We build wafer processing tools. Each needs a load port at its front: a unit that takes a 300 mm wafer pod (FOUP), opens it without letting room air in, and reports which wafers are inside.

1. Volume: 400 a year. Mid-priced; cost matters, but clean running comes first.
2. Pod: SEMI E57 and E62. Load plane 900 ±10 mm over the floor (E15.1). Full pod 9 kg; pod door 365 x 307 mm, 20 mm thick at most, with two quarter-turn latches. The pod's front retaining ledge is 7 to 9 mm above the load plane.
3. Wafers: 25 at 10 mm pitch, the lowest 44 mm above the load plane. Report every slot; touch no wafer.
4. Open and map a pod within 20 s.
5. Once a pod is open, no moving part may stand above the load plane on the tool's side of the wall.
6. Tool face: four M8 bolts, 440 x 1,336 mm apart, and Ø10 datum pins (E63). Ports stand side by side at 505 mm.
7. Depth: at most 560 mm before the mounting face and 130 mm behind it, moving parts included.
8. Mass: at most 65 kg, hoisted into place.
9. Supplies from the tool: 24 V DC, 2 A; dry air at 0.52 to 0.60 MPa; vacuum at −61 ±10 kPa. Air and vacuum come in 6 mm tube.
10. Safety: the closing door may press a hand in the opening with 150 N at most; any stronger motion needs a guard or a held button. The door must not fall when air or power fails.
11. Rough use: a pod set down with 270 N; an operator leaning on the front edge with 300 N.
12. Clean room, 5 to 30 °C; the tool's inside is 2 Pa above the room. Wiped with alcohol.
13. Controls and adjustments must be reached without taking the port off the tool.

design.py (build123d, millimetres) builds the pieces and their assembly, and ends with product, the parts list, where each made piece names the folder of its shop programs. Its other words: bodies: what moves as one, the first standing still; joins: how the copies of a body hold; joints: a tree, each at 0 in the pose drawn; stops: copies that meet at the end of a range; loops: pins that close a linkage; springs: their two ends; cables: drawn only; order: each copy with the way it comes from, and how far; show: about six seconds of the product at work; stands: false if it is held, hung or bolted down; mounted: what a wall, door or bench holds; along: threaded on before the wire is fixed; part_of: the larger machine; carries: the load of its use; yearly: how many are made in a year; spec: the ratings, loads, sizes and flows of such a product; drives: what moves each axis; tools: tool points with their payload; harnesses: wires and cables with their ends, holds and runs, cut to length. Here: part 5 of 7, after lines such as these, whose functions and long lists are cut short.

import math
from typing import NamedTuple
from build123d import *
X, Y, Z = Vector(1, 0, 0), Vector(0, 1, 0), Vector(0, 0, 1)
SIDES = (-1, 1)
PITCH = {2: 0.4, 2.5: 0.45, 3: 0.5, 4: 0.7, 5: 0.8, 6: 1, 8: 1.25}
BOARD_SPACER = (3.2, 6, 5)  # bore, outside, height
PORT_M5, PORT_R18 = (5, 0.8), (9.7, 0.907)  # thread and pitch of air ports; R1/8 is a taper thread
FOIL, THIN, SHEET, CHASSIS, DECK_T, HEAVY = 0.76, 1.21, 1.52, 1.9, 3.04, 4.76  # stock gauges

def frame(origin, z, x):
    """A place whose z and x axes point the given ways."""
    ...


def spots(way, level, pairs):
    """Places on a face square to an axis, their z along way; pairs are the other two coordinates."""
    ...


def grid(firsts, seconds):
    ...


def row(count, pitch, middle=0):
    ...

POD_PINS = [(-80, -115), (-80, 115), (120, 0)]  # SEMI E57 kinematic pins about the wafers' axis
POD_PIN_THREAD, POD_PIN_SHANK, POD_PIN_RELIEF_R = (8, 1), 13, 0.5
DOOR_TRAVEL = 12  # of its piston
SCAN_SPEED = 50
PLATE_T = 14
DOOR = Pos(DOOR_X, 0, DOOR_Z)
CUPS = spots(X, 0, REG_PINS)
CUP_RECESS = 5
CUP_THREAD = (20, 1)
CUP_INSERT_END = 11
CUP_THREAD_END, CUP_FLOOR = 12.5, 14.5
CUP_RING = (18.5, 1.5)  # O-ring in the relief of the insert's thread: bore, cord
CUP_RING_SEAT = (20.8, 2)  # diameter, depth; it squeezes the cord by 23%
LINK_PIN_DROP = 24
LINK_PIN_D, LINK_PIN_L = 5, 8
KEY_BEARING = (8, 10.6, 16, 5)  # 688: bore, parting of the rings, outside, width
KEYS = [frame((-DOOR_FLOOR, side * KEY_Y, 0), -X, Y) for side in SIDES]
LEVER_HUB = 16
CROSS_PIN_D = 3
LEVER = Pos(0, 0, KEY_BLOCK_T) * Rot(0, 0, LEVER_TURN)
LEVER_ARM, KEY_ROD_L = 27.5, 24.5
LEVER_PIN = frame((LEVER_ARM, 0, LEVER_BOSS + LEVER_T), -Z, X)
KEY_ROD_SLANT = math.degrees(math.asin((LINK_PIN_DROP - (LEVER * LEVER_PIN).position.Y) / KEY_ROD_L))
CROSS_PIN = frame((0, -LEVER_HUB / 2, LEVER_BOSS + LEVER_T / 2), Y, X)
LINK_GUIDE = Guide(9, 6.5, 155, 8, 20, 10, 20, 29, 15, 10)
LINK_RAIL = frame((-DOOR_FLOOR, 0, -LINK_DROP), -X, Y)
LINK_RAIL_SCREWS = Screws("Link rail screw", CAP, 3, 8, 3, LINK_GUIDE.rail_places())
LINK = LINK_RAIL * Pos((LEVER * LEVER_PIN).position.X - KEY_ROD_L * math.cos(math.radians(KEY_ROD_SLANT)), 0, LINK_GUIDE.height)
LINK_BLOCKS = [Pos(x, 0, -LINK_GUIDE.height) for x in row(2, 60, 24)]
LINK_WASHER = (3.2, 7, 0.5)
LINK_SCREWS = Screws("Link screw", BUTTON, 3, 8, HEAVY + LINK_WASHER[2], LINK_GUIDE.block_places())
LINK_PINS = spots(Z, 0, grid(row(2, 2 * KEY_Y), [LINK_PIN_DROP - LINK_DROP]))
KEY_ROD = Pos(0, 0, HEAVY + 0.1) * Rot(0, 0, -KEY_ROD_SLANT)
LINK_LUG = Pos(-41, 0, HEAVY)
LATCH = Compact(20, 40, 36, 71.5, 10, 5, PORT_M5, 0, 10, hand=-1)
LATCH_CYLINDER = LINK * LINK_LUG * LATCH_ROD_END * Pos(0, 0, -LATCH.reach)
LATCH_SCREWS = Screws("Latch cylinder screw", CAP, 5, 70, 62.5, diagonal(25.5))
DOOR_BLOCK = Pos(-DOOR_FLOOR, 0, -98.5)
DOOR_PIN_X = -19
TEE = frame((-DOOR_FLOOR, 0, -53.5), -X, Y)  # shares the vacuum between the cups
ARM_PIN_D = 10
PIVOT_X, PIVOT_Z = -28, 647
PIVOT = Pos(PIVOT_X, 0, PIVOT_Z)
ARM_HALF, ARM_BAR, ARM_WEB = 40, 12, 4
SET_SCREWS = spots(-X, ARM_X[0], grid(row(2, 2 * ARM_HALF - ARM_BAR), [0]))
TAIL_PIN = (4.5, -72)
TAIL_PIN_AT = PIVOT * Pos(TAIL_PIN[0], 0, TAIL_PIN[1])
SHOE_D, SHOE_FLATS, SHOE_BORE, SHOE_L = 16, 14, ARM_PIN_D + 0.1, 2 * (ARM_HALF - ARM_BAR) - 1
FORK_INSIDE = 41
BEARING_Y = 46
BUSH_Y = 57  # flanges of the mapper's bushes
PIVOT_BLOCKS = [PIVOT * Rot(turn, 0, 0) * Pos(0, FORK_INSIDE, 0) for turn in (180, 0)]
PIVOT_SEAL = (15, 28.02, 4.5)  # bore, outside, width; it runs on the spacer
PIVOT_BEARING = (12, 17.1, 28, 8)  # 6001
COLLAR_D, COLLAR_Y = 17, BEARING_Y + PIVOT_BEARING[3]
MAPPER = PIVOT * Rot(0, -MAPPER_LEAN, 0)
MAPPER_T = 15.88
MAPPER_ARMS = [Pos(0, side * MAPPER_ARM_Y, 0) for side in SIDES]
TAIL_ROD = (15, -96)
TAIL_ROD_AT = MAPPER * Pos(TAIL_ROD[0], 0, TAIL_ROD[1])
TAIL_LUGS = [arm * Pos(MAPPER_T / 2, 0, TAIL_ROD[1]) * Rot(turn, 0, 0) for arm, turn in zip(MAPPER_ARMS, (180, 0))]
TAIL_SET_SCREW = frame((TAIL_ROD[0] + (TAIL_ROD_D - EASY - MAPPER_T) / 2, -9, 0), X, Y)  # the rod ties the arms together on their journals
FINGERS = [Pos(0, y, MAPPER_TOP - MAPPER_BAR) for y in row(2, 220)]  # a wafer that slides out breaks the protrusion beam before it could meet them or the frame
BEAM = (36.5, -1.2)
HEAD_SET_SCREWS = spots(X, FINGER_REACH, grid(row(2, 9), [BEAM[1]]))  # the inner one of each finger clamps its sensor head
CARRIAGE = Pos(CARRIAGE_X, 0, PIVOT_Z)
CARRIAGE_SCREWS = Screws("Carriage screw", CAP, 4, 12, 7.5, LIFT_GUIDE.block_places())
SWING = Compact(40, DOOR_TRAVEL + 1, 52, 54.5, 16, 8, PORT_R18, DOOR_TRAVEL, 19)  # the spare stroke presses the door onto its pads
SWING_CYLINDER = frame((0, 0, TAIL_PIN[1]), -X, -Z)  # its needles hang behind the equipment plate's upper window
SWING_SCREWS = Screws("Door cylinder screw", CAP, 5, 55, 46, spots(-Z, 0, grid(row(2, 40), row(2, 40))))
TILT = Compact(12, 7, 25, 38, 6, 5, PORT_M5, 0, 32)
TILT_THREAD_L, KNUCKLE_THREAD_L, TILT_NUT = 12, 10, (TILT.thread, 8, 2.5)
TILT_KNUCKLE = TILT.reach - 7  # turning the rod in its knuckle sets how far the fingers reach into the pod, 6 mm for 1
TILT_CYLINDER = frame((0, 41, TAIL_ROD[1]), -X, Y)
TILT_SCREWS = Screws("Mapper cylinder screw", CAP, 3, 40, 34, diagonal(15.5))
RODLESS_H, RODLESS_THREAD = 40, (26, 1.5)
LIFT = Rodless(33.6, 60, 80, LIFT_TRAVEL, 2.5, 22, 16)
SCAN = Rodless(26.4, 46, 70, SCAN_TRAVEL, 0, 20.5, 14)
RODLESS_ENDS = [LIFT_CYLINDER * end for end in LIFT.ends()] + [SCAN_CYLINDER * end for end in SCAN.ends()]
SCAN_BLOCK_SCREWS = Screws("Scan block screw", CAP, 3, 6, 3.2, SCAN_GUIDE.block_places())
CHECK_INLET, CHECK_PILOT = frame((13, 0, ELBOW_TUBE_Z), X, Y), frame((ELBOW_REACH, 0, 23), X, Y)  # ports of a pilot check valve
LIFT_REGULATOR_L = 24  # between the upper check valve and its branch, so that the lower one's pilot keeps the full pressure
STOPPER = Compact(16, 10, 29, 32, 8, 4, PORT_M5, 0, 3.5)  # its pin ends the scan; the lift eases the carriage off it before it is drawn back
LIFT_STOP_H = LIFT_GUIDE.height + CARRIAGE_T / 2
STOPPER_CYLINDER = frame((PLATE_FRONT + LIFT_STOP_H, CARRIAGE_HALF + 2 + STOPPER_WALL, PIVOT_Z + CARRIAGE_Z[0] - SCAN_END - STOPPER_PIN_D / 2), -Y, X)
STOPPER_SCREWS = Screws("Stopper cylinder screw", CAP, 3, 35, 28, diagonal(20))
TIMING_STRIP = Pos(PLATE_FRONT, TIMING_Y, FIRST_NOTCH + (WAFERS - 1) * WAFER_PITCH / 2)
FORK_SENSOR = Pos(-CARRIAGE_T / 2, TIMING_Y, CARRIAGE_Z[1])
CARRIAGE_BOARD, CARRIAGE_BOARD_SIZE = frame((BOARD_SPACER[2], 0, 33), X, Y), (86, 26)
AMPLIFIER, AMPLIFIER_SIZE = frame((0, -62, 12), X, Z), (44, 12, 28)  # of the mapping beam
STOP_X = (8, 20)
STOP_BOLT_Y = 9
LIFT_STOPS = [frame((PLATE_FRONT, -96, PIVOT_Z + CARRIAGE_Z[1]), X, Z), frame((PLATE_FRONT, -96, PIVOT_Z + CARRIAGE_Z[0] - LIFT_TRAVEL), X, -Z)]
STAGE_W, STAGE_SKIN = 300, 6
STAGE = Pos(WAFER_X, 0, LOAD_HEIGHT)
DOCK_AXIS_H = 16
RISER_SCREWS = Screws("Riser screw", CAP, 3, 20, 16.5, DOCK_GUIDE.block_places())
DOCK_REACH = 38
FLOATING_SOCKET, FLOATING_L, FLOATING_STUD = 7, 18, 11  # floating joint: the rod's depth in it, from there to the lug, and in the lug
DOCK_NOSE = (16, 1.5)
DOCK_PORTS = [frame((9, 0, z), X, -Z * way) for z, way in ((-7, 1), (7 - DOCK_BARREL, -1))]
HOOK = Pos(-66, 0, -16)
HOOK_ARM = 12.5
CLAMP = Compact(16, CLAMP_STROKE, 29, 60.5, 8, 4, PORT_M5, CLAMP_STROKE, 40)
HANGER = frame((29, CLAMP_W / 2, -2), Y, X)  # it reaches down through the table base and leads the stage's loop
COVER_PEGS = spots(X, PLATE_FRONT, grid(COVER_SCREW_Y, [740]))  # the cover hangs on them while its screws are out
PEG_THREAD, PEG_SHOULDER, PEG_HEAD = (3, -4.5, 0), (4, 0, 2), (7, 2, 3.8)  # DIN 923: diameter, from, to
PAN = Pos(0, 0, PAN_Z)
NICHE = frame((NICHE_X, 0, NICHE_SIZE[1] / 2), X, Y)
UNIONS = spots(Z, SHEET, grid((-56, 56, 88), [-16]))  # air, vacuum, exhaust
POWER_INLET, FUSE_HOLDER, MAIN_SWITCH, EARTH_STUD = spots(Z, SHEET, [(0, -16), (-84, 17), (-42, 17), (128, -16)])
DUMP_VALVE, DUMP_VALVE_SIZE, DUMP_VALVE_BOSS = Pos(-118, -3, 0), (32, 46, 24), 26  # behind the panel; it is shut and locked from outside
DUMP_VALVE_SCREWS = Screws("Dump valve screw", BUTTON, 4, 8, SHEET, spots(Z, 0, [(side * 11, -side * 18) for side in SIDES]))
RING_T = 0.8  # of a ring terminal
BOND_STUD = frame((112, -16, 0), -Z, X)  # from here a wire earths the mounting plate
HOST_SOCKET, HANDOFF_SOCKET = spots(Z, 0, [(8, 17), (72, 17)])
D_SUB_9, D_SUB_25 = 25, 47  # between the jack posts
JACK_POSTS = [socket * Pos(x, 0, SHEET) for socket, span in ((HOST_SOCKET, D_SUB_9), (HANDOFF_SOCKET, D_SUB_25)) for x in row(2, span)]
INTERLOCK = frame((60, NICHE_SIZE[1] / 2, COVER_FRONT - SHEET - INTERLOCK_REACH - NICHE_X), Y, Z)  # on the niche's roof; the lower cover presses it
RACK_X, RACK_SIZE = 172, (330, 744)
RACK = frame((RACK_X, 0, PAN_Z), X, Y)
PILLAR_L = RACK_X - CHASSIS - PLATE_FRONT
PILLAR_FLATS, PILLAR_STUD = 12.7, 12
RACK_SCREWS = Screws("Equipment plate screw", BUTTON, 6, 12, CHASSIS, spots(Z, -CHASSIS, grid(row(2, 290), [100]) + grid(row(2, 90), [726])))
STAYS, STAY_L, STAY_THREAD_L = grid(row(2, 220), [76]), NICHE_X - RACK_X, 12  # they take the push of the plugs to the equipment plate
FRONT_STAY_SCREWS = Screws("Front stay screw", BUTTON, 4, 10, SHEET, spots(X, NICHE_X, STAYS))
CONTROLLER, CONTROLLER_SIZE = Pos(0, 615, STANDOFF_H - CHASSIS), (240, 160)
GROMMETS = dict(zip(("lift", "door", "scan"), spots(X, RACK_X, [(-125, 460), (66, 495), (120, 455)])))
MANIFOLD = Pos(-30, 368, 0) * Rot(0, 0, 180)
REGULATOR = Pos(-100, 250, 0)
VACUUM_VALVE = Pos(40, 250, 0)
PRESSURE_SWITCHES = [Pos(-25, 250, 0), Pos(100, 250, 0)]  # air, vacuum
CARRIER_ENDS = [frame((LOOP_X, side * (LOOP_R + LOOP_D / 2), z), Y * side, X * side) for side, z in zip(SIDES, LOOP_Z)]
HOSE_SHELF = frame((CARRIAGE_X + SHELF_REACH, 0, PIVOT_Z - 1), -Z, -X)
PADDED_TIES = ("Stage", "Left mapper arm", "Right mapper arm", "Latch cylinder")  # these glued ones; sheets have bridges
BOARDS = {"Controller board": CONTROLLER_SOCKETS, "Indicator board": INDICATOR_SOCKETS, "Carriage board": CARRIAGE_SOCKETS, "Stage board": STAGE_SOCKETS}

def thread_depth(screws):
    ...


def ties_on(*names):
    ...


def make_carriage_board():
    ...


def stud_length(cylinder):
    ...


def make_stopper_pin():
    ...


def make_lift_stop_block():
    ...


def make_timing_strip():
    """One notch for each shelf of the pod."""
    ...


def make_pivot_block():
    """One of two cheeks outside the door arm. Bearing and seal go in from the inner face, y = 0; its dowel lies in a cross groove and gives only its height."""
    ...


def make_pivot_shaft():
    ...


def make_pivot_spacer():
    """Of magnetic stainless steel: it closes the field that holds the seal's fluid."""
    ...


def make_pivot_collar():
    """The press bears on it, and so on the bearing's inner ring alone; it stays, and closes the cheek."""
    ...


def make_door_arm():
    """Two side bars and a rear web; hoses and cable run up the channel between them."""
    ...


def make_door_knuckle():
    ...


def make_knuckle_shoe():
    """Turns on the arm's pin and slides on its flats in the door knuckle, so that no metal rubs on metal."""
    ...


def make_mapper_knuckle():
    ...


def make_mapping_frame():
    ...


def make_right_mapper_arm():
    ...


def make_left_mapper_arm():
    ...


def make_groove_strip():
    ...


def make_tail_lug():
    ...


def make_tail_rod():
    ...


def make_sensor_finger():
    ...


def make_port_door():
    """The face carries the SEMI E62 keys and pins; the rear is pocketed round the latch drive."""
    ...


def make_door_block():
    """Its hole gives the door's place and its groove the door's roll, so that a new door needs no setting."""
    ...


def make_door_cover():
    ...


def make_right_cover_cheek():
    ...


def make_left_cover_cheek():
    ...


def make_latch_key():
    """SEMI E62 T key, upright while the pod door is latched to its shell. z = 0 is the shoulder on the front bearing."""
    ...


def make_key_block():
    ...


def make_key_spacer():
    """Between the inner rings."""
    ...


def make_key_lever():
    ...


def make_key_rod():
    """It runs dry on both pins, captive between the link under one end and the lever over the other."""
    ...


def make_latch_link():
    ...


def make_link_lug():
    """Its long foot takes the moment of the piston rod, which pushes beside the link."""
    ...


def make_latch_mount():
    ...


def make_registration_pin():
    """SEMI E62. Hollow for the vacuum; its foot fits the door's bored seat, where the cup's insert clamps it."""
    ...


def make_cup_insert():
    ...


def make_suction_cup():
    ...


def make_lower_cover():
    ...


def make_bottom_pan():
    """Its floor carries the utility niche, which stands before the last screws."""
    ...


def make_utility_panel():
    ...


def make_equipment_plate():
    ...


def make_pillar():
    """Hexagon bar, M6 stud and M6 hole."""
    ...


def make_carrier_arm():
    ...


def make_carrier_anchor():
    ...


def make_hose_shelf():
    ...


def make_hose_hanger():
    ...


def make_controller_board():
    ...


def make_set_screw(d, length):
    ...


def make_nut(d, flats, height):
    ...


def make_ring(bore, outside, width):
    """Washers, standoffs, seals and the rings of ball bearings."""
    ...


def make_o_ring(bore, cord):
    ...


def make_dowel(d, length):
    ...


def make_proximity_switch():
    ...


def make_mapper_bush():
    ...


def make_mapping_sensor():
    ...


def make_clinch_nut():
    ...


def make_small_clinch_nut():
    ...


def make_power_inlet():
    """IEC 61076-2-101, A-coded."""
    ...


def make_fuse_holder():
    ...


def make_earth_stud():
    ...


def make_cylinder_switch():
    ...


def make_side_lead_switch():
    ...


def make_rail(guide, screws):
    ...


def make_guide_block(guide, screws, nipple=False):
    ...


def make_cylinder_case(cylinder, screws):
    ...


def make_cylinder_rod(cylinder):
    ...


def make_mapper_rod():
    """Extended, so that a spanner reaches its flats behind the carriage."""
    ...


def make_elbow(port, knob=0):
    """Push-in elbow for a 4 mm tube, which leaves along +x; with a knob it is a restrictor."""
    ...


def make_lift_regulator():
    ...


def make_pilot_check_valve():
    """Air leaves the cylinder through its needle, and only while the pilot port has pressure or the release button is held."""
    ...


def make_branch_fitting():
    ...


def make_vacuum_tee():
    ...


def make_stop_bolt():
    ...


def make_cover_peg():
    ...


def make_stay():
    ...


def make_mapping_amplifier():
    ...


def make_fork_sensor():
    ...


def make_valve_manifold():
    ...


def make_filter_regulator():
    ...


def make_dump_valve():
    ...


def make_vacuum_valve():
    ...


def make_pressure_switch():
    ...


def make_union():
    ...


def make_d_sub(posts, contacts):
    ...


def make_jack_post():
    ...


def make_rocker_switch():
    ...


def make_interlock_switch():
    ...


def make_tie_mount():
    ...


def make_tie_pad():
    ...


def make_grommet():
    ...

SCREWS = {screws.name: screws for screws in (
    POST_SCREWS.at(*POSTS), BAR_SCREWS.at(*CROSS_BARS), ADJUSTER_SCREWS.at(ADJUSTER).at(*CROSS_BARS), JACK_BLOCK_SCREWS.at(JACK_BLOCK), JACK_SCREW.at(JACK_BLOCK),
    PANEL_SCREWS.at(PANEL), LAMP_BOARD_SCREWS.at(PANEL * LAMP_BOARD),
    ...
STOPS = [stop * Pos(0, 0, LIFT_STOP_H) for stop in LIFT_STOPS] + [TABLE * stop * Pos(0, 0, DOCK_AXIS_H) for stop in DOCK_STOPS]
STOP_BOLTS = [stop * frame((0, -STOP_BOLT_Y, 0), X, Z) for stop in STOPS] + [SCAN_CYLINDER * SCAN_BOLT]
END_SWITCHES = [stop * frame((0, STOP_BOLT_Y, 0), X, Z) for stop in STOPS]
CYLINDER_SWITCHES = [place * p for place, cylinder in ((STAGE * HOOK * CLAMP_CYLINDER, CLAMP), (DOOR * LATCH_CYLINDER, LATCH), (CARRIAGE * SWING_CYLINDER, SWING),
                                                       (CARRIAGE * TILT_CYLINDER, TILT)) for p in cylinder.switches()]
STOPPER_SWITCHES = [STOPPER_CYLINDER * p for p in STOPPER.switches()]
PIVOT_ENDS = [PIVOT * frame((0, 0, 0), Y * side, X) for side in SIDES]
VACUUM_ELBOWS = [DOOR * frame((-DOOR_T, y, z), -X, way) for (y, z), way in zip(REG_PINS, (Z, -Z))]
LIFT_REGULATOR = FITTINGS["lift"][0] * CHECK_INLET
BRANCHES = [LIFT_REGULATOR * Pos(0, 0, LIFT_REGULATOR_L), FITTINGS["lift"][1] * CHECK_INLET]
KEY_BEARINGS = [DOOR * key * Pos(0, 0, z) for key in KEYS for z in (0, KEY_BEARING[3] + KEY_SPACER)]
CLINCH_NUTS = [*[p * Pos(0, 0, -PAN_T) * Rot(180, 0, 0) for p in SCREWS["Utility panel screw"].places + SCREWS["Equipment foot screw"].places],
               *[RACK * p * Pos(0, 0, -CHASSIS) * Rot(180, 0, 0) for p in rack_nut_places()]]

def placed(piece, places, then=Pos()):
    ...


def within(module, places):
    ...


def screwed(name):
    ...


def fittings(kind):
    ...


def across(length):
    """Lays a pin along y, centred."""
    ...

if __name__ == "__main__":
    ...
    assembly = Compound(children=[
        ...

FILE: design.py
        STOPPER_CYLINDER * make_cylinder_case(STOPPER, STOPPER_SCREWS),  # Stopper cylinder-1
        STOPPER_CYLINDER * make_cylinder_rod(STOPPER),  # Stopper rod-1
        STOPPER_CYLINDER * Pos(0, 0, STOPPER.reach) * make_stopper_pin(),  # Stopper pin-1
        *screwed("Stopper cylinder screw"),  # Stopper cylinder screw
        *placed(make_lift_stop_block(), LIFT_STOPS),  # Lift stop block
        *screwed("Lift stop screw"),  # Lift stop screw
        *placed(make_stop_bolt(), STOP_BOLTS),  # Stop bolt
        *placed(make_nut(8, 13, 4), STOP_BOLTS, Pos(0, 0, STOP_X[1])),  # Stop nut
        *placed(make_proximity_switch(), END_SWITCHES),  # Proximity switch
        *placed(make_nut(8, 13, 4), END_SWITCHES, Pos(0, 0, STOP_X[1])),  # Switch nut
        TIMING_STRIP * make_timing_strip(),  # Timing strip-1
        *screwed("Timing strip screw"),  # Timing strip screw
        CARRIAGE * FORK_SENSOR * make_fork_sensor(),  # Fork sensor-1
        *screwed("Fork sensor screw"),  # Fork sensor screw
        CARRIAGE * AMPLIFIER * make_mapping_amplifier(),  # Mapping amplifier-1
        *screwed("Amplifier screw"),  # Amplifier screw
        CARRIAGE * CARRIAGE_BOARD * make_carriage_board(),  # Carriage board-1
        *screwed("Carriage board screw"),  # Carriage board screw
        *placed(make_ring(*BOARD_SPACER), SCREWS["Carriage board screw"].places + SCREWS["Stage board screw"].places),  # Board spacer

        *placed(make_pivot_block(), PIVOT_BLOCKS),  # Pivot block
        *screwed("Pivot block screw"),  # Pivot block screw
        *placed(make_ring(*PIVOT_BEARING[1:]), PIVOT_ENDS, Pos(0, 0, BEARING_Y)),  # Pivot bearing outer
        *placed(make_ring(*PIVOT_BEARING[:2], PIVOT_BEARING[3]), PIVOT_ENDS, Pos(0, 0, BEARING_Y)),  # Pivot bearing inner
        *placed(make_ring(*PIVOT_SEAL), PIVOT_ENDS, Pos(0, 0, FORK_INSIDE)),  # Pivot seal
        *placed(make_pivot_spacer(), PIVOT_ENDS, Pos(0, 0, ARM_HALF)),  # Pivot spacer
        *placed(make_pivot_collar(), PIVOT_ENDS, Pos(0, 0, COLLAR_Y)),  # Pivot collar
        PIVOT_ENDS[1] * make_pivot_shaft(),  # Pivot shaft-1
        PIVOT * make_door_arm(),  # Door arm-1

        *placed(make_set_screw(5, 8), within(PIVOT, SET_SCREWS), Pos(0, 0, -7)),  # Set screw
        TAIL_PIN_AT * across(2 * ARM_HALF) * make_dowel(ARM_PIN_D, 2 * ARM_HALF),  # Arm pin-1
        DOOR * DOOR_BLOCK * Pos(DOOR_PIN_X, 0, 0) * across(2 * ARM_HALF) * make_dowel(ARM_PIN_D, 2 * ARM_HALF),  # Arm pin-2
        CARRIAGE * SWING_CYLINDER * make_cylinder_case(SWING, SWING_SCREWS),  # Door cylinder-1
        CARRIAGE * SWING_CYLINDER * make_cylinder_rod(SWING),  # Door rod-1
        CARRIAGE * SWING_CYLINDER * Pos(0, 0, SWING.reach) * make_door_knuckle(),  # Door knuckle-1
        TAIL_PIN_AT * across(SHOE_L) * make_knuckle_shoe(),  # Knuckle shoe-1
        *screwed("Door cylinder screw"),  # Door cylinder screw

        CARRIAGE * TILT_CYLINDER * make_cylinder_case(TILT, TILT_SCREWS),  # Mapper cylinder-1
        CARRIAGE * TILT_CYLINDER * make_mapper_rod(),  # Mapper rod-1
        CARRIAGE * TILT_CYLINDER * Pos(0, 0, TILT_KNUCKLE - TILT_NUT[2]) * make_nut(*TILT_NUT),  # Mapper rod nut-1
        CARRIAGE * TILT_CYLINDER * Pos(0, 0, TILT_KNUCKLE) * Rot(0, 0, 90) * make_mapper_knuckle(),  # Mapper knuckle-1
        *screwed("Mapper cylinder screw"),  # Mapper cylinder screw
        MAPPER * MAPPER_ARMS[0] * make_left_mapper_arm(),  # Left mapper arm-1
        MAPPER * MAPPER_ARMS[1] * make_right_mapper_arm(),  # Right mapper arm-1
        *placed(make_mapper_bush(), PIVOT_ENDS, Pos(0, 0, BUSH_Y)),  # Mapper bush
        *placed(make_groove_strip(), [MAPPER * arm * Pos(-(MAPPER_T + FOIL) / 2, 0, 0) * Rot(0, 0, turn) for arm, turn in zip(MAPPER_ARMS, (180, 0))]),  # Groove strip
        *screwed("Strip screw"),  # Strip screw
        *placed(make_tail_lug(), within(MAPPER, TAIL_LUGS)),  # Tail lug
        *screwed("Tail lug screw"),  # Tail lug screw
        TAIL_ROD_AT * across(0) * make_tail_rod(),  # Tail rod-1
        *placed(make_set_screw(3, 4), within(MAPPER, TAIL_LUGS), TAIL_SET_SCREW * Pos(0, 0, 4)),  # Tail set screw
        MAPPER * make_mapping_frame(),  # Mapping frame-1
        *screwed("Mapping frame screw"),  # Mapping frame screw
        *placed(make_sensor_finger(), within(MAPPER, FINGERS)),  # Sensor finger
        *screwed("Finger screw"),  # Finger screw
        *placed(make_mapping_sensor(), [MAPPER * f * frame((BEAM[0], 0, BEAM[1]), Y * -side, X) for f, side in zip(FINGERS, SIDES)]),  # Mapping sensor
        *placed(make_set_screw(2, 2.5), [MAPPER * finger * p for finger, p in zip(FINGERS, HEAD_SET_SCREWS[::-1])]),  # Head set screw

        DOOR * make_port_door(),  # Port door-1
        DOOR * DOOR_BLOCK * make_door_block(),  # Door block-1
        *screwed("Door block screw"),  # Door block screw
        *screwed("Door arm screw"),  # Door arm screw
        DOOR * make_door_cover(),  # Door cover-1
        DOOR * make_left_cover_cheek(),  # Left cover cheek-1
        DOOR * make_right_cover_cheek(),  # Right cover cheek-1
        *screwed("Door cover screw"),  # Door cover screw
        *placed(make_registration_pin(), within(DOOR, CUPS)),  # Registration pin
        *placed(make_cup_insert(), within(DOOR, CUPS)),  # Cup insert
        *placed(make_suction_cup(), within(DOOR, CUPS)),  # Suction cup
        *placed(make_o_ring(*CUP_RING), within(DOOR, CUPS), Pos(0, 0, CUP_RING[1] / 2 - CUP_RECESS - CUP_RING_SEAT[1])),  # Cup ring
        *placed(make_elbow(PORT_M5), VACUUM_ELBOWS),  # Vacuum elbow
        DOOR * TEE * make_vacuum_tee(),  # Vacuum tee-1
        *screwed("Vacuum tee screw"),  # Vacuum tee screw
        *placed(make_key_block(), within(DOOR, KEYS)),  # Key block
        *screwed("Key block screw"),  # Key block screw
        *placed(make_ring(*KEY_BEARING[1:]), KEY_BEARINGS),  # Key bearing outer
        *placed(make_ring(*KEY_BEARING[:2], KEY_BEARING[3]), KEY_BEARINGS),  # Key bearing inner
        *placed(make_key_spacer(), within(DOOR, KEYS), Pos(0, 0, KEY_BEARING[3])),  # Key spacer
        *placed(make_latch_key(), within(DOOR, KEYS)),  # Latch key
        *placed(make_key_lever(), within(DOOR, KEYS), LEVER),  # Key lever
        *placed(make_dowel(CROSS_PIN_D, LEVER_HUB), within(DOOR, KEYS), LEVER * CROSS_PIN),  # Cross pin
        DOOR * LINK_RAIL * make_rail(LINK_GUIDE, LINK_RAIL_SCREWS),  # Link rail-1
        *screwed("Link rail screw"),  # Link rail screw
        *placed(make_guide_block(LINK_GUIDE, LINK_SCREWS), within(DOOR * LINK, LINK_BLOCKS)),  # Link block
        DOOR * LINK * make_latch_link(),  # Latch link-1
        *placed(make_ring(*LINK_WASHER), SCREWS["Link screw"].places, Pos(0, 0, HEAVY)),  # Link washer
        *screwed("Link screw"),  # Link screw
        *placed(make_dowel(LINK_PIN_D, LINK_PIN_L), [*within(DOOR * LINK, LINK_PINS), *[DOOR * key * LEVER * LEVER_PIN for key in KEYS]]),  # Link pin
        *placed(make_key_rod(), within(DOOR * LINK, LINK_PINS), KEY_ROD),  # Key rod
        DOOR * LINK * LINK_LUG * make_link_lug(),  # Link lug-1
        *screwed("Link lug screw"),  # Link lug screw
        DOOR * LATCH_CYLINDER * make_latch_mount(),  # Latch mount-1
        *screwed("Latch mount screw"),  # Latch mount screw
        DOOR * LATCH_CYLINDER * make_cylinder_case(LATCH, LATCH_SCREWS),  # Latch cylinder-1
        DOOR * LATCH_CYLINDER * make_cylinder_rod(LATCH),  # Latch rod-1
        *screwed("Latch cylinder screw"),  # Latch cylinder screw
        *screwed("Latch rod screw"),  # Latch rod screw

        *placed(make_elbow(PORT_M5, 12), fittings("Restrictor")),  # Restrictor
        *placed(make_elbow(PORT_R18, 16), fittings("Large restrictor")),  # Large restrictor
        *placed(make_pilot_check_valve(), fittings("Pilot check valve")),  # Pilot check valve
        LIFT_REGULATOR * make_lift_regulator(),  # Lift regulator-1
        *placed(make_branch_fitting(), BRANCHES),  # Branch fitting
        *placed(make_elbow(PORT_R18, 16), fittings("Scan restrictor")),  # Scan restrictor
        *placed(make_cylinder_switch(), CYLINDER_SWITCHES),  # Cylinder switch
        *placed(make_side_lead_switch(), STOPPER_SWITCHES),  # Side lead switch

        make_lower_cover(),  # Lower cover-1
        *screwed("Lower cover screw"),  # Lower cover screw
        *placed(make_cover_peg(), COVER_PEGS),  # Cover peg
        PAN * make_bottom_pan(),  # Bottom pan-1
        *screwed("Pan screw"),  # Pan screw
        *placed(make_clinch_nut(), CLINCH_NUTS),  # Clinch nut
        PAN * NICHE * make_utility_panel(),  # Utility panel-1
        *screwed("Utility panel screw"),  # Utility panel screw
        *placed(make_stay(), spots(X, RACK_X, STAYS)),  # Stay
        *screwed("Rear stay screw"),  # Rear stay screw
        *screwed("Front stay screw"),  # Front stay screw
        *placed(make_union(), within(PAN * NICHE, UNIONS)),  # Bulkhead union
        *placed(make_nut(14, 17, 4), within(PAN * NICHE, UNIONS), Pos(0, 0, -SHEET - 4)),  # Union nut
        PAN * NICHE * POWER_INLET * make_power_inlet(),  # Power inlet-1
        PAN * NICHE * POWER_INLET * Pos(0, 0, -SHEET - 3) * make_nut(16, 19, 3),  # Inlet nut-1
        PAN * NICHE * FUSE_HOLDER * make_fuse_holder(),  # Fuse holder-1
        PAN * NICHE * FUSE_HOLDER * Pos(0, 0, -SHEET - 3) * make_nut(12, 14, 3),  # Fuse holder nut-1
        PAN * NICHE * MAIN_SWITCH * make_rocker_switch(),  # Main switch-1
        PAN * NICHE * INTERLOCK * make_interlock_switch(),  # Interlock switch-1
        *screwed("Interlock screw"),  # Interlock screw
        *placed(make_small_clinch_nut(), SCREWS["Interlock screw"].places, Pos(0, 0, -SHEET) * Rot(180, 0, 0)),  # Small clinch nut
        *placed(make_earth_stud(), within(PAN * NICHE, [EARTH_STUD, BOND_STUD]), Pos(0, 0, -SHEET)),  # Earth stud
        *placed(make_nut(4, 7, 3.2), within(PAN * NICHE, [EARTH_STUD, BOND_STUD * Pos(0, 0, RING_T)])),  # Earth nut
        *screwed("Earth screw"),  # Earth screw
        PAN * NICHE * HOST_SOCKET * make_d_sub(D_SUB_9, 9),  # Host socket-1
        PAN * NICHE * HANDOFF_SOCKET * make_d_sub(D_SUB_25, 25),  # Handoff socket-1
        *placed(make_jack_post(), within(PAN * NICHE, JACK_POSTS)),  # Jack post
        *placed(make_pillar(), SCREWS["Equipment plate screw"].places),  # Pillar
        RACK * make_equipment_plate(),  # Equipment plate-1
        *screwed("Equipment plate screw"),  # Equipment plate screw
        *screwed("Equipment foot screw"),  # Equipment foot screw
        RACK * CONTROLLER * make_controller_board(),  # Controller board-1
        *screwed("Controller screw"),  # Controller screw
        RACK * MANIFOLD * make_valve_manifold(),  # Valve manifold-1
        *screwed("Manifold screw"),  # Manifold screw
        PAN * NICHE * DUMP_VALVE * make_dump_valve(),  # Dump valve-1
        *screwed("Dump valve screw"),  # Dump valve screw
        RACK * REGULATOR * make_filter_regulator(),  # Filter regulator-1
        *screwed("Regulator screw"),  # Regulator screw
        RACK * VACUUM_VALVE * make_vacuum_valve(),  # Vacuum valve-1
        *screwed("Vacuum valve screw"),  # Vacuum valve screw
        RACK * PRESSURE_SWITCHES[0] * make_pressure_switch(),  # Pressure switch-1
        RACK * PRESSURE_SWITCHES[1] * make_pressure_switch(),  # Vacuum switch-1
        *screwed("Pressure switch screw"),  # Pressure switch screw
        *placed(make_grommet(), GROMMETS.values()),  # Grommet
        *placed(make_tie_mount(), SCREWS["Tie mount screw"].places),  # Tie mount
        *screwed("Tie mount screw"),  # Tie mount screw
        *placed(make_tie_pad(), ties_on(*PADDED_TIES)),  # Tie pad
        HOSE_SHELF * make_hose_shelf(),  # Hose shelf-1
        *screwed("Hose shelf screw"),  # Hose shelf screw
        STAGE * HOOK * HANGER * make_hose_hanger(),  # Hose hanger-1
        *screwed("Hose hanger screw"),  # Hose hanger screw
        CARRIER_ENDS[0] * make_carrier_arm(),  # Carrier arm-1
        CARRIER_ENDS[1] * make_carrier_anchor(),  # Carrier anchor-1
        *screwed("Carrier arm screw"),  # Carrier arm screw
        *screwed("Carrier anchor screw"),  # Carrier anchor screw
    ])


# ================================================================ product
ALUMINIUM = "aluminium 6061-T6"
AL_SHEET = "aluminium 5052-H32"
STAINLESS = "stainless steel 304"
FREE_STAINLESS = "stainless steel 303"
COVER_PAINT = "#c4c1c6 paint"
AIR = 0.52  # MPa, the lowest supply
AIR_MOST = 0.6
LIFT_AIR = 0.42  # under the lift's piston, from its regulator plate
DOOR_AIR = 0.35  # behind the door's piston, from its regulator plate: 130 N at the window's sill


def xyz(v):
    return [round(c, 3) for c in (v.position if isinstance(v, Location) else v)]


def axis_of(place):
    return Plane(place).z_dir


def many(name, count, first=1):
    return [f"{name}-{k}" for k in range(first, first + count)]


def one(*names):
    return [f"{name}-1" for name in names]


def all_of(*names):
    return [copy for name in names for copy in many(name, len(SCREWS[name].places))]


def made(material, finish, *names):
    return {name: {"folder": name.lower().replace(" ", "_"), "material": material, "finish": finish} for name in names}


def bought(what, finish, grams, *names):
    """grams: of each copy; one figure for each of the names."""
    grams = grams if isinstance(grams, tuple) else (grams,)
    return {name: {"bought": what, "finish": finish, "grams": g} for name, g in zip(names, grams)}


def standard(**parts):
    return {name.replace("_", " "): {"bought": what, "finish": "stainless steel"} for name, what in parts.items()}


def thread(male, size, z0, z1, places=(Pos(),)):
    d, pitch = size if isinstance(size, tuple) else (size, PITCH[size])
    return [{"male": male, "d": d, "pitch": pitch, "from": xyz(p * Pos(0, 0, z0)), "to": xyz(p * Pos(0, 0, z1))} for p in places]


def tapped(screws, depth=0):
    return thread(False, screws.d, 0, -(depth or thread_depth(screws)), screws.places)


COMPACTS = {"Clamp": (CLAMP, (92, 32)), "Latch": (LATCH, (205, 67)), "Door": (SWING, (270, 110)), "Mapper": (TILT, (45, 17)), "Stopper": (STOPPER, (48, 16))}
PIECES = {
    **made(ALUMINIUM, "aluminium", "Mounting plate", "Post", "Cross bar", "Panel spacer", "Table support", "Table base", "Dock foot", "Dock stop block",
           "Stage", "Stage riser", "Stage lug", "Plunger housing", "Clamp bracket", "Carriage", "Lift bracket", "Scan pad", "Scan saddle", "Scan dog",
           "Stopper bracket", "Lift stop block", "Pivot block", "Door arm", "Left mapper arm", "Right mapper arm", "Tail lug", "Mapping frame", "Sensor finger",
           "Port door", "Door block", "Key block", "Key lever", "Link lug", "Latch mount", "Pillar", "Jack block"),
    **made(AL_SHEET, COVER_PAINT, "Indicator panel", "Table deck", "Table skirt", "Table belly", "Door cover", "Left cover cheek", "Right cover cheek",
           "Lower cover", "Bottom pan", "Utility panel", "Table hatch"),
    **made(AL_SHEET, "aluminium", "Equipment plate"),
    **made(STAINLESS, "stainless steel", "Adjustment plate", "End bracket", "Timing strip", "Groove strip", "Latch link", "Carrier arm", "Carrier anchor", "Plunger spring",
           "Hose shelf", "Hose hanger"),
    **made(FREE_STAINLESS, "stainless steel", "Clamp clevis", "Stopper pin", "Pivot shaft", "Door knuckle", "Mapper knuckle", "Registration pin", "Cup insert", "Key spacer",
           "Pivot collar"),
    **made("stainless steel 420", "stainless steel", "Clamp hook", "Latch key", "Tail rod", "Pivot spacer"),
    **made("stainless steel 440C", "stainless steel", "Kinematic pin"),
    **made("acetal (POM)", "white plastic", "Plunger", "Knuckle shoe", "Key rod"),
    **made("silicone", "dark grey rubber", "Suction cup"),
    **made("FR4", "green plastic", *BOARDS),
    **{s.name: {"bought": f"{s.norm} M{s.d:g}x{s.length:g}", "finish": "stainless steel"} for s in SCREWS.values()},
    **standard(Adjustment_washer="ISO7089 M6", Standoff="STANDOFF M3x10", Clinch_nut="CLINCH M4", Dowel="ISO2338 5x16", Hook_pin="ISO2338 5x35",
               Clevis_pin="ISO2338 4x24", Link_pin="ISO2338 5x8", Link_washer="ISO7089 M3", Set_screw="ISO4026 M5x8", Tail_set_screw="ISO4026 M3x4", Mapper_rod_nut="ISO4035 M5",
               Dock_cylinder_nut="ISO4035 M16x1.5", Dock_rod_nut="ISO4035 M6", Pin_nut="ISO4035 M8x1", Stop_nut="ISO4035 M8", Switch_nut="ISO4035 M8x1",
               Pivot_bearing_outer="BEARING 6001", Pivot_bearing_inner="BEARING 6001", Key_bearing_outer="BEARING 688", Key_bearing_inner="BEARING 688",
               Clevis_bearing_outer="BEARING 684", Clevis_bearing_inner="BEARING 684",
               Earth_stud="STUD M4x12", Earth_nut="ISO4032 M4", Small_clinch_nut="CLINCH M3", Head_set_screw="ISO4026 M2x2.5"),
    **bought("hardened dowel pin ISO 8734 10x80, martensitic stainless", "stainless steel", 49, "Arm pin"),
    **bought("hardened dowel pin ISO 8734 3x16, martensitic stainless", "stainless steel", 1, "Cross pin"),
    "Bumper": {"bought": "FOOT 10x3"},
    "Cup ring": {"bought": f"ORING {CUP_RING[0]}x{CUP_RING[1]}", "material": "rubber FKM", "finish": "black rubber"},
    "Main switch": {"bought": "SWITCH rocker"},
    **bought("linear guide size 15, rail 570 with two blocks, clean-room grease", "stainless steel", (710, 170), "Lift rail", "Lift block"),
    **bought("miniature linear guide size 15, rail 230 with two blocks, clean-room grease", "stainless steel", (240, 60), "Dock rail", "Dock block"),
    **bought("miniature linear guide size 9, rail 155 with two blocks, clean-room grease", "stainless steel", (50, 16), "Link rail", "Link block"),
    **bought("miniature linear guide size 9, rail 415 with two blocks, clean-room grease", "stainless steel", (155, 16), "Scan rail", "Scan block"),
    **bought("magnetically coupled rodless air cylinder, bore 32, stroke 380", "stainless steel", (740, 600), "Lift cylinder", "Lift slider"),
    **bought("magnetically coupled rodless air cylinder, bore 25, stroke 325, low speed", "stainless steel", (480, 320), "Scan cylinder", "Scan slider"),
    **bought("air cylinder ISO 6432, bore 16, stroke 75, cushioned", "stainless steel", (95, 35), "Dock cylinder", "Dock rod"),
    **{piece: entry for name, (c, grams) in COMPACTS.items() for piece, entry in
       bought(f"compact air cylinder, bore {c.bore:g}, stroke {c.stroke:g}, magnetic piston" + ", extended rod with male thread" * (c == TILT),
              "aluminium", grams, f"{name} cylinder", f"{name} rod").items()},
    **bought("solid-state cylinder switch with clamp screw, 24 V 0.2 W", "black plastic", 2, "Cylinder switch"),
    **bought("solid-state cylinder switch with clamp screw and side lead, 24 V 0.2 W", "black plastic", 2, "Side lead switch"),
    **bought("cylinder nut M26x1.5", "stainless steel", 22, "End nut"),
    **bought("meter-out restrictor, elbow M5 to 4 mm tube", "light grey plastic", 7, "Restrictor"),
    **bought("meter-out restrictor, elbow R1/8 to 4 mm tube", "light grey plastic", 16, "Large restrictor"),
    **bought("meter-in restrictor, elbow R1/8 to 4 mm tube", "light grey plastic", 16, "Scan restrictor"),
    **bought("miniature regulator M5 with back-flow check valve, 0.05 to 0.2 MPa", "light grey plastic", 22, "Lift regulator"),
    **bought("restrictor with pilot check valve and release button, R1/8, inlet M5, pilot for 4 mm tube", "light grey plastic", 34, "Pilot check valve"),
    **bought("floating joint M6 for a piston rod, 0.5 off centre, 5 degrees", "stainless steel", 26, "Floating joint"),
    **bought("push-in Y branch M5 to two 4 mm tubes", "light grey plastic", 5, "Branch fitting"),
    **bought("push-in elbow M5 to 4 mm tube", "light grey plastic", 4, "Vacuum elbow"),
    **bought("push-in tee for 4 mm tube, with mounting ears", "light grey plastic", 5, "Vacuum tee"),
    **bought("push-in bulkhead union for 6 mm tube, M14x1", "stainless steel", 26, "Bulkhead union"),
    **bought("panel nut M14x1", "stainless steel", 3, "Union nut"),
    **bought("valve manifold, four 5/2 and four 5/3 exhaust-centre double-solenoid valves 24 V 0.4 W, four regulator plates with back-flow checks, four throttle plates, D-sub 25",
             "light grey plastic", 1040, "Valve manifold"),
    **bought("3-port shut-off hand valve that vents its outlet, lockable, panel mount, rear ports for 6 mm tube", "light grey plastic", 75, "Dump valve"),
    **bought("filter regulator with gauge and bracket, 0.05 to 0.7 MPa", "light grey plastic", 260, "Filter regulator"),
    **bought("3-port vacuum solenoid valve 24 V 1 W on its base", "light grey plastic", 70, "Vacuum valve"),
    **bought("digital pressure switch 24 V 0.6 W, -0.1 to 1 MPa, with bracket", "dark grey plastic", 45, "Pressure switch"),
    **bought("digital vacuum switch 24 V 0.6 W, 0 to -101 kPa, with bracket", "dark grey plastic", 45, "Vacuum switch"),
    **bought("stop bolt M8x24, head 12 with a urethane pad 3 thick", "stainless steel", 11, "Stop bolt"),
    **bought("inductive proximity switch M8x1, factor 1, range 2 mm on aluminium, 24 V 0.2 W", "stainless steel", 12, "Proximity switch"),
    **bought("convergent-beam photo sensor M4, range 0.5 to 2.5 mm, 24 V 0.3 W", "stainless steel", 4, "Seat sensor"),
    **bought("reflective photo sensor M4, range 30 mm, 24 V 0.3 W", "stainless steel", 4, "Presence sensor"),
    **bought("slotted photo sensor, gap 5, 24 V 0.4 W", "black plastic", 3, "Fork sensor"),
    **bought("through-beam photo sensor head, 24 V 0.4 W", "black plastic", 15, "Obstacle sensor"),
    **bought("flat through-beam photo sensor head, 24 V 0.3 W", "black plastic", 2, "Protrusion sensor"),
    **bought("miniature through-beam photo sensor head, 2 mm, slit 0.5, 20 mA, with a single-core screened lead", "stainless steel", 0.2, "Mapping sensor"),
    **bought("photo sensor amplifier for separate heads, modulated light, set threshold, 0.5 ms, NPN with stability output, 24 V 1 W", "black plastic", 30, "Mapping amplifier"),
    **bought("magnetic-fluid shaft seal 15x28x4.5", "stainless steel", 16, "Pivot seal"),
    **bought("flanged polymer plain bearing 8x10x9", "dark grey plastic", 0.5, "Mapper bush"),
    **bought("polymer plain bearing 12x14x20", "dark grey plastic", 1.2, "Stopper bush"),
    **bought("shoulder screw DIN 923 M3, shoulder 4 x 2", "stainless steel", 1, "Cover peg"),
    **bought("hexagon spacer M4 x 90, tapped at both ends", "stainless steel", 28, "Stay"),
    **bought("nylon spacer 3.2 x 6 x 5", "white plastic", 0.1, "Board spacer"),
    **bought("screw-down cable tie mount 15 x 9.5", "white plastic", 0.5, "Tie mount"),
    **bought("self-adhesive cable tie mount 12.5 x 12.5", "white plastic", 0.3, "Tie pad"),
    "Grommet": {"bought": "open rubber grommet for a 40 mm hole", "material": "rubber EPDM", "finish": "black rubber", "grams": 3},
    **bought("press-in light pipe 5 mm", "clear", 0.2, "Light pipe"),
    **bought("flat push button 16 mm, 24 V", "stainless steel", 12, "Handoff button"),
    **bought("panel nut M16x1", "stainless steel", 3, "Button nut"),
    **bought("panel plug M12, 4 pins, 24 V 4 A", "stainless steel", 18, "Power inlet"),
    **bought("panel nut M16x1.5", "stainless steel", 3, "Inlet nut"),
    **bought("panel fuse holder with fuse 5x20 T3.15 A", "black plastic", 8, "Fuse holder"),
    **bought("door interlock switch 24 V 5 A, plunger pulls out to hold for service", "black plastic", 12, "Interlock switch"),
    **bought("panel nut M12x1", "black plastic", 1, "Fuse holder nut"),
    **bought("D-sub 9 panel socket", "stainless steel", 7, "Host socket"),
    **bought("D-sub 25 panel socket", "stainless steel", 13, "Handoff socket"),
    **bought("D-sub jack post M3", "stainless steel", 1, "Jack post"),
}
THREADS = {
    "Lift block": tapped(CARRIAGE_SCREWS), "Dock block": tapped(RISER_SCREWS), "Link block": tapped(LINK_SCREWS), "Scan block": tapped(SCAN_BLOCK_SCREWS),
    "Floating joint": thread(False, 6, -FLOATING_SOCKET, 2) + thread(True, 6, FLOATING_L, FLOATING_L + FLOATING_STUD),
    "Stay": thread(False, FRONT_STAY_SCREWS.d, 0, STAY_THREAD_L) + thread(False, FRONT_STAY_SCREWS.d, STAY_L, STAY_L - STAY_THREAD_L),
    "Cover peg": thread(True, *PEG_THREAD), "Scan restrictor": thread(True, PORT_R18, 0, -4),
    **{f"{name} cylinder": thread(True, RODLESS_THREAD, 0, c.nose, c.ends()) + thread(False, PORT_R18, c.nose, c.nose - 8, c.ends())
       for name, c in (("Lift", LIFT), ("Scan", SCAN))},
    **{f"{name} cylinder": thread(False, c.port, 0, -5, c.ports()) for name, (c, _) in COMPACTS.items()},
    **{f"{name} rod": thread(False, c.thread, c.reach, c.reach - 2 * c.thread) for name, (c, _) in COMPACTS.items() if c != TILT},
    "Mapper rod": thread(True, TILT.thread, TILT.reach - TILT_THREAD_L, TILT.reach),
    "Dock cylinder": thread(True, DOCK_NOSE, 0, 17) + thread(False, PORT_M5, 0, -4.5, DOCK_PORTS),
    "Dock rod": thread(True, 6, DOCK_REACH - 16, DOCK_REACH),
    "End nut": thread(False, RODLESS_THREAD, 0, 8),
    "Restrictor": thread(True, PORT_M5, 0, -4), "Vacuum elbow": thread(True, PORT_M5, 0, -4),
    "Large restrictor": thread(True, PORT_R18, 0, -4), "Pilot check valve": thread(True, PORT_R18, 0, -4) + thread(False, PORT_M5, 0, -5, [CHECK_INLET]),
    "Branch fitting": thread(True, PORT_M5, 0, -4), "Presence sensor": thread(True, 4, 0, 6),
    "Stop bolt": thread(True, 8, 6, 30), "Proximity switch": thread(True, (8, 1), 1, 31), "Seat sensor": thread(True, 4, 0, 6),
    "Bulkhead union": thread(True, (14, 1), 0, -22), "Union nut": thread(False, (14, 1), 0, 4),
    "Handoff button": thread(True, (16, 1), 0, -10), "Button nut": thread(False, (16, 1), 0, 3),
    "Power inlet": thread(True, (16, 1.5), 0, -12), "Inlet nut": thread(False, (16, 1.5), 0, 3),
    "Fuse holder": thread(True, (12, 1), 0, -12), "Fuse holder nut": thread(False, (12, 1), 0, 3),
    "Jack post": thread(True, 3, 0, -5), "Dump valve": tapped(DUMP_VALVE_SCREWS),
    "Lift regulator": thread(True, PORT_M5, 0, -4) + thread(False, PORT_M5, LIFT_REGULATOR_L, LIFT_REGULATOR_L - 5),
    **{name: thread(False, 3, 0, -4, spots(Z, 0, grid(row(2, posts), [0]))) for name, posts in (("Host socket", D_SUB_9), ("Handoff socket", D_SUB_25))},
    **{f"{name} stop block": [t for size, side in zip((8, (8, 1)), SIDES) for t in thread(False, size, *STOP_X, spots(X, 0, [(side * STOP_BOLT_Y, h)]))]
       for name, h in (("Lift", LIFT_STOP_H), ("Dock", DOCK_AXIS_H))},
    "Kinematic pin": thread(True, POD_PIN_THREAD, 0, -POD_PIN_SHANK), "Stage": thread(False, POD_PIN_THREAD, 0, -STAGE_SKIN, spots(Z, 0, POD_PINS)),
    "Cup insert": thread(True, CUP_THREAD, -CUP_RECESS, -CUP_INSERT_END), "Port door": thread(False, CUP_THREAD, -CUP_RECESS - CUP_RING_SEAT[1], -CUP_THREAD_END, CUPS),
    "Pillar": thread(True, RACK_SCREWS.d, -PILLAR_L, -PILLAR_L - PILLAR_STUD), "Mounting plate": tapped(RACK_SCREWS.at(RACK * Pos(0, 0, -PILLAR_L)), PLATE_T),
    **{name: thread(True, c.thread, 0, -stud_length(c)) for name, c in (("Door knuckle", SWING), ("Stopper pin", STOPPER))},
}

# The rocking angles follow from the cylinders' strokes and the tails' lengths.
HOOK_SWING = 45 + math.degrees(math.atan(CLAMP.stroke / HOOK_ARM - 1))
DOOR_SWING = math.degrees(math.asin((TAIL_PIN[0] + DOOR_TRAVEL) / math.hypot(*TAIL_PIN)) - math.asin(TAIL_PIN[0] / math.hypot(*TAIL_PIN)))
SHOE_RISE = (PIVOT * Rot(0, -DOOR_SWING, 0) * Pos(TAIL_PIN[0], 0, TAIL_PIN[1])).position.Z - TAIL_PIN_AT.position.Z
TAIL_ROD_X = TAIL_ROD_AT.position.X - PIVOT_X
KEY_ROD_SWING = KEY_ROD_SLANT + math.degrees(math.asin((LEVER_ARM - LINK_PIN_DROP) / KEY_ROD_L))
MAPPER_SWING = math.degrees(math.asin(TAIL_ROD_X / math.hypot(*TAIL_ROD)) - math.asin((TAIL_ROD_X - TILT.stroke) / math.hypot(*TAIL_ROD)))


def joint(name, kind, on, moves, at, axis, travel, **more):
    return {"name": name, "type": kind, "on": on, "moves": moves, "at": xyz(at), "axis": xyz(axis), "range": [0, math.floor(travel * 100) / 100], **more}


def drive(name, by, bore, speed, rod=0, air=(AIR, AIR_MOST), **more):
    """Thrust on the piston's smaller face, at the lowest and highest pressure."""
    area = math.pi * (bore ** 2 - rod ** 2) / 4
    return {"joint": name, "by": one(*by), "rated": round(area * air[0]), "peak": round(area * air[1]), "speed": speed, **more}


DRIVES = {entry["joint"]: entry for entry in (
    drive("dock", ("Dock cylinder", "Dock rod"), 16, 60, rod=6),
    drive("lift", ("Lift cylinder", "Lift slider"), 32, 150, air=(LIFT_AIR, LIFT_AIR), brake=True),  # its brake is the pilot check valves
    drive("scan", ("Scan cylinder", "Scan slider"), 25, SCAN_SPEED),
    drive("door", ("Door cylinder", "Door rod"), SWING.bore, 12, air=(DOOR_AIR, DOOR_AIR)),  # shutting, the weaker way
    *[drive(name.lower(), (f"{name} cylinder", f"{name} rod"), c.bore, speed, c.rod)
      for name, c, speed in (("Clamp", CLAMP, 60), ("Latch", LATCH, 80), ("Mapper", TILT, 14), ("Stopper", STOPPER, 50))],
)}


def work(name, out, travel, newtons):
    return {"drive": name, "by": "fluid", "out": out, "travel": round(travel, 1), "newtons": newtons, "rated": DRIVES[name]["rated"]}


def put(copies, way, travel=60):
    return {"put": [copies] if isinstance(copies, str) else copies, "from": xyz(way), "travel": travel}


def put_along(name, places, travel, first=1, sign=1):
    """Steps that bring each copy in along the axis of its own place."""
    ways = {}
    for copy, place in zip(many(name, len(places), first), places):
        ways.setdefault(tuple(xyz(axis_of(place) * sign)), []).append(copy)
    return [put(copies, way, travel) for way, copies in ways.items()]


def screw_in(*names):
    return [step for name in names for step in put_along(name, SCREWS[name].places, SCREWS[name].length + 20)]


def group(name, first, *steps):
    return {"group": name, "steps": [{"put": [first] if isinstance(first, str) else first}, *steps]}


def end_stop(on, k):
    """A stop block gets its bolt and switch on the bench, and is then set in its place."""
    seat = Plane(STOPS[k - 1])
    return [group(f"stop {k}", on, put(f"Stop bolt-{k}", -seat.x_dir), *[put(f"{name}-{k}", seat.x_dir) for name in ("Stop nut", "Proximity switch", "Switch nut")]),
            put(f"@stop {k}", seat.z_dir)]


FRAME_STEPS = [
    {"put": ["Mounting plate-1"]},
    put(many("Protrusion sensor", 2), X), *screw_in("Protrusion sensor screw"),
    put(many("Obstacle sensor", 2), X), *screw_in("Obstacle sensor screw"),
    put(many("Post", 2), X), *screw_in("Post screw"),
    put(many("Cross bar", 2), X), *screw_in("Cross bar screw"),
    put(many("Adjustment plate", 2), X), put(many("Adjustment washer", 4), X), *screw_in("Adjustment screw"),
    put("Jack block-1", X), *screw_in("Jack block screw", "Jack screw"), put(many("Cover peg", 2), X),
    group("indicator", "Indicator panel-1", put(many("Standoff", 4), X), put(many("Light pipe", 8), X), put("Handoff button-1", X), put("Button nut-1", -X),
          put("Indicator board-1", -X), *screw_in("Indicator board screw")),
    put(many("Panel spacer", 2), X), put("@indicator", X), *screw_in("Panel screw"),
]

LIFT_STEPS = [
    put(many("Lift rail", 2), X), *screw_in("Lift rail screw"),
    put(["Lift block-1", "Lift block-3"], Z, 190), put(["Lift block-2", "Lift block-4"], Z, 80),
    put("Timing strip-1", X), *screw_in("Timing strip screw"),
    put("Scan rail-1", X), *screw_in("Scan rail screw"), put("Scan block-1", Z, 100), put("Scan block-2", Z),
    put("Scan saddle-1", X), *screw_in("Scan block screw"), *screw_in("Earth screw"),
    group("carriage", "Carriage-1", put(many("Dowel", 2, 5), -X), put("Fork sensor-1", Z), *screw_in("Fork sensor screw"),
          put("Scan dog-1", X), *screw_in("Scan dog screw")),
    put("@carriage", X), *screw_in("Carriage screw"),
    group("lift cylinder", one("Lift cylinder", "Lift slider"), *put_along("End bracket", RODLESS_ENDS[:2], 30), *put_along("End nut", RODLESS_ENDS[:2], 50),
          *put_along("Pilot check valve", RODLESS_ENDS[:2], 40), put("Lift regulator-1", X), put(many("Branch fitting", 2), X)),
    put("@lift cylinder", X, 100),
    group("scan cylinder", one("Scan cylinder", "Scan slider"), *put_along("End bracket", RODLESS_ENDS[2:], 30, 3), *put_along("End nut", RODLESS_ENDS[2:], 50, 3),
          *put_along("Scan restrictor", RODLESS_ENDS[2:], 40)),
    put("@scan cylinder", X, 100), *screw_in("End bracket screw"),
    group("scan pad", "Scan pad-1", put("Stop bolt-5", Z), put("Stop nut-5", -Z)), put("@scan pad", X), *screw_in("Scan saddle screw"),
    put("Lift bracket-1", X), *screw_in("Lift bracket screw"),
    *end_stop("Lift stop block-1", 1), *end_stop("Lift stop block-2", 2), *screw_in("Lift stop screw"),
    group("stopper bracket", "Stopper bracket-1", put("Stopper bush-1", -Y)),
    group("stopper", one("Stopper cylinder", "Stopper rod"), put(many("Side lead switch", 2), Y), put("Stopper pin-1", -Y), put("@stopper bracket", -Y), *screw_in("Stopper cylinder screw"),
          put(many("Restrictor", 2, 3), X)),
    put("@stopper", X, 100), *screw_in("Stopper bracket screw"),
]
DOOR_STEPS = [
    *[group(f"key block {k}", f"Key block-{k}", put([f"Key bearing outer-{2 * k}", f"Key bearing inner-{2 * k}"], X), put(f"Key spacer-{k}", X),
            put([f"Key bearing outer-{2 * k - 1}", f"Key bearing inner-{2 * k - 1}"], X)) for k in (1, 2)],
    *[group(f"cup {k}", f"Cup insert-{k}", put(f"Suction cup-{k}", X), put(f"Cup ring-{k}", -X), put(f"Registration pin-{k}", -X)) for k in (1, 2)],
    *[group(f"lever {k}", f"Key lever-{k}", put(f"Link pin-{k + 2}", -X)) for k in (1, 2)],
    group("link", "Latch link-1", put(many("Link pin", 2), -X), put("Link lug-1", -X), *screw_in("Link lug screw")),
    group("latch cylinder", one("Latch cylinder", "Latch rod"), put(many("Cylinder switch", 2, 3), Y, 80), put("Latch mount-1", -Y),
          *screw_in("Latch cylinder screw"), put(many("Restrictor", 2, 9), Z), put("Tie pad-5", Y)),
    group("door", "Port door-1", put(many("Dowel", 2, 3), -X), put(many("Bumper", 2), X), put("@cup 1", X), put("@cup 2", X), put(many("Vacuum elbow", 2), -X),
          put("Link rail-1", -X), *screw_in("Link rail screw"),
          {"put": ["Link block-1"], "path": [[0, 100, 0], [-40, 0, 0]]}, {"put": ["Link block-2"], "path": [[0, 40, 0], [-40, 0, 0]]},
          put("@key block 1", -X), put("@key block 2", -X), *screw_in("Key block screw"), put(many("Latch key", 2), X),
          put("@latch cylinder", -X), *screw_in("Latch mount screw"), put("Vacuum tee-1", -X), *screw_in("Vacuum tee screw"),
          put("@link", -X), put(many("Link washer", 8), -X), *screw_in("Link screw", "Latch rod screw"),
          put(many("Key rod", 2), -X), put("@lever 1", -X), put("@lever 2", -X), *put_along("Cross pin", [DOOR * key * LEVER * CROSS_PIN for key in KEYS], 25, sign=-1),
          put("Door block-1", -X), *screw_in("Door block screw"), put("Tie mount-5", -X), put("Tie mount screw-5", -X)),
    group("door cover", "Door cover-1", put("Left cover cheek-1", -Y), put("Right cover cheek-1", Y)),
    *[group(f"finger {k}", f"Sensor finger-{k}", put(f"Mapping sensor-{k}", axis_of(MAPPER)), put(f"Head set screw-{k}", Plane(MAPPER).x_dir)) for k in (1, 2)],
    group("mapping frame", "Mapping frame-1", put("@finger 1", -axis_of(MAPPER)), put("@finger 2", -axis_of(MAPPER)), *screw_in("Finger screw")),
    group("left arm", "Left mapper arm-1", put(["Mapper bush-1", "Tie pad-3"], Y)), group("right arm", "Right mapper arm-1", put(["Mapper bush-2", "Tie pad-4"], -Y)),
    group("tail", "Tail rod-1", put("Mapper knuckle-1", Y), put("Tail lug-1", -Y), put("Tail lug-2", Y)),
    *[group(f"cheek {k}", f"Pivot block-{k}", put([f"Pivot bearing outer-{k}", f"Pivot bearing inner-{k}"], Y * -side), put(f"Pivot seal-{k}", Y * -side),
            put(f"Pivot collar-{k}", Y * side)) for k, side in zip((1, 2), SIDES)],
    group("knuckle", "Door knuckle-1", put("Knuckle shoe-1", Y)),
    group("opener", "Door arm-1", put("Pivot shaft-1", Y, 140), put(many("Set screw", 2), -X), put(many("Tie mount", 2, 3), X), put(many("Tie mount screw", 2, 3), X),
          *put_along("Pivot spacer", PIVOT_ENDS, 40), put("@cheek 1", -Y), put("@cheek 2", Y),
          put("@knuckle", -Z), put("Arm pin-1", Y, 100),
          put("@left arm", -Y), put("@right arm", Y), put("@tail", X), *screw_in("Tail lug screw"), put(many("Tail set screw", 2), Plane(MAPPER).x_dir),
          put("@mapping frame", axis_of(MAPPER), 150), *screw_in("Mapping frame screw"),
          put("@door", X, 80), put("Arm pin-2", Y, 90), *screw_in("Door arm screw"),
          put(many("Groove strip", 2), -X), *screw_in("Strip screw"), put("@door cover", -X, 80), *screw_in("Door cover screw")),
    put("@opener", -X, 120), *screw_in("Pivot block screw"),
    # Each piston rod is turned by its flats onto its knuckle as the cylinder goes on
    put(one("Door cylinder", "Door rod"), X, 80), *screw_in("Door cylinder screw"), put(many("Large restrictor", 2), -Z, 20),
    group("mapper cylinder", one("Mapper cylinder", "Mapper rod"), put("Mapper rod nut-1", -X)),
    put("@mapper cylinder", X, 80), *screw_in("Mapper cylinder screw"), put(many("Restrictor", 2, 7), Y, 15),
    put(many("Cylinder switch", 4, 5), X),
]
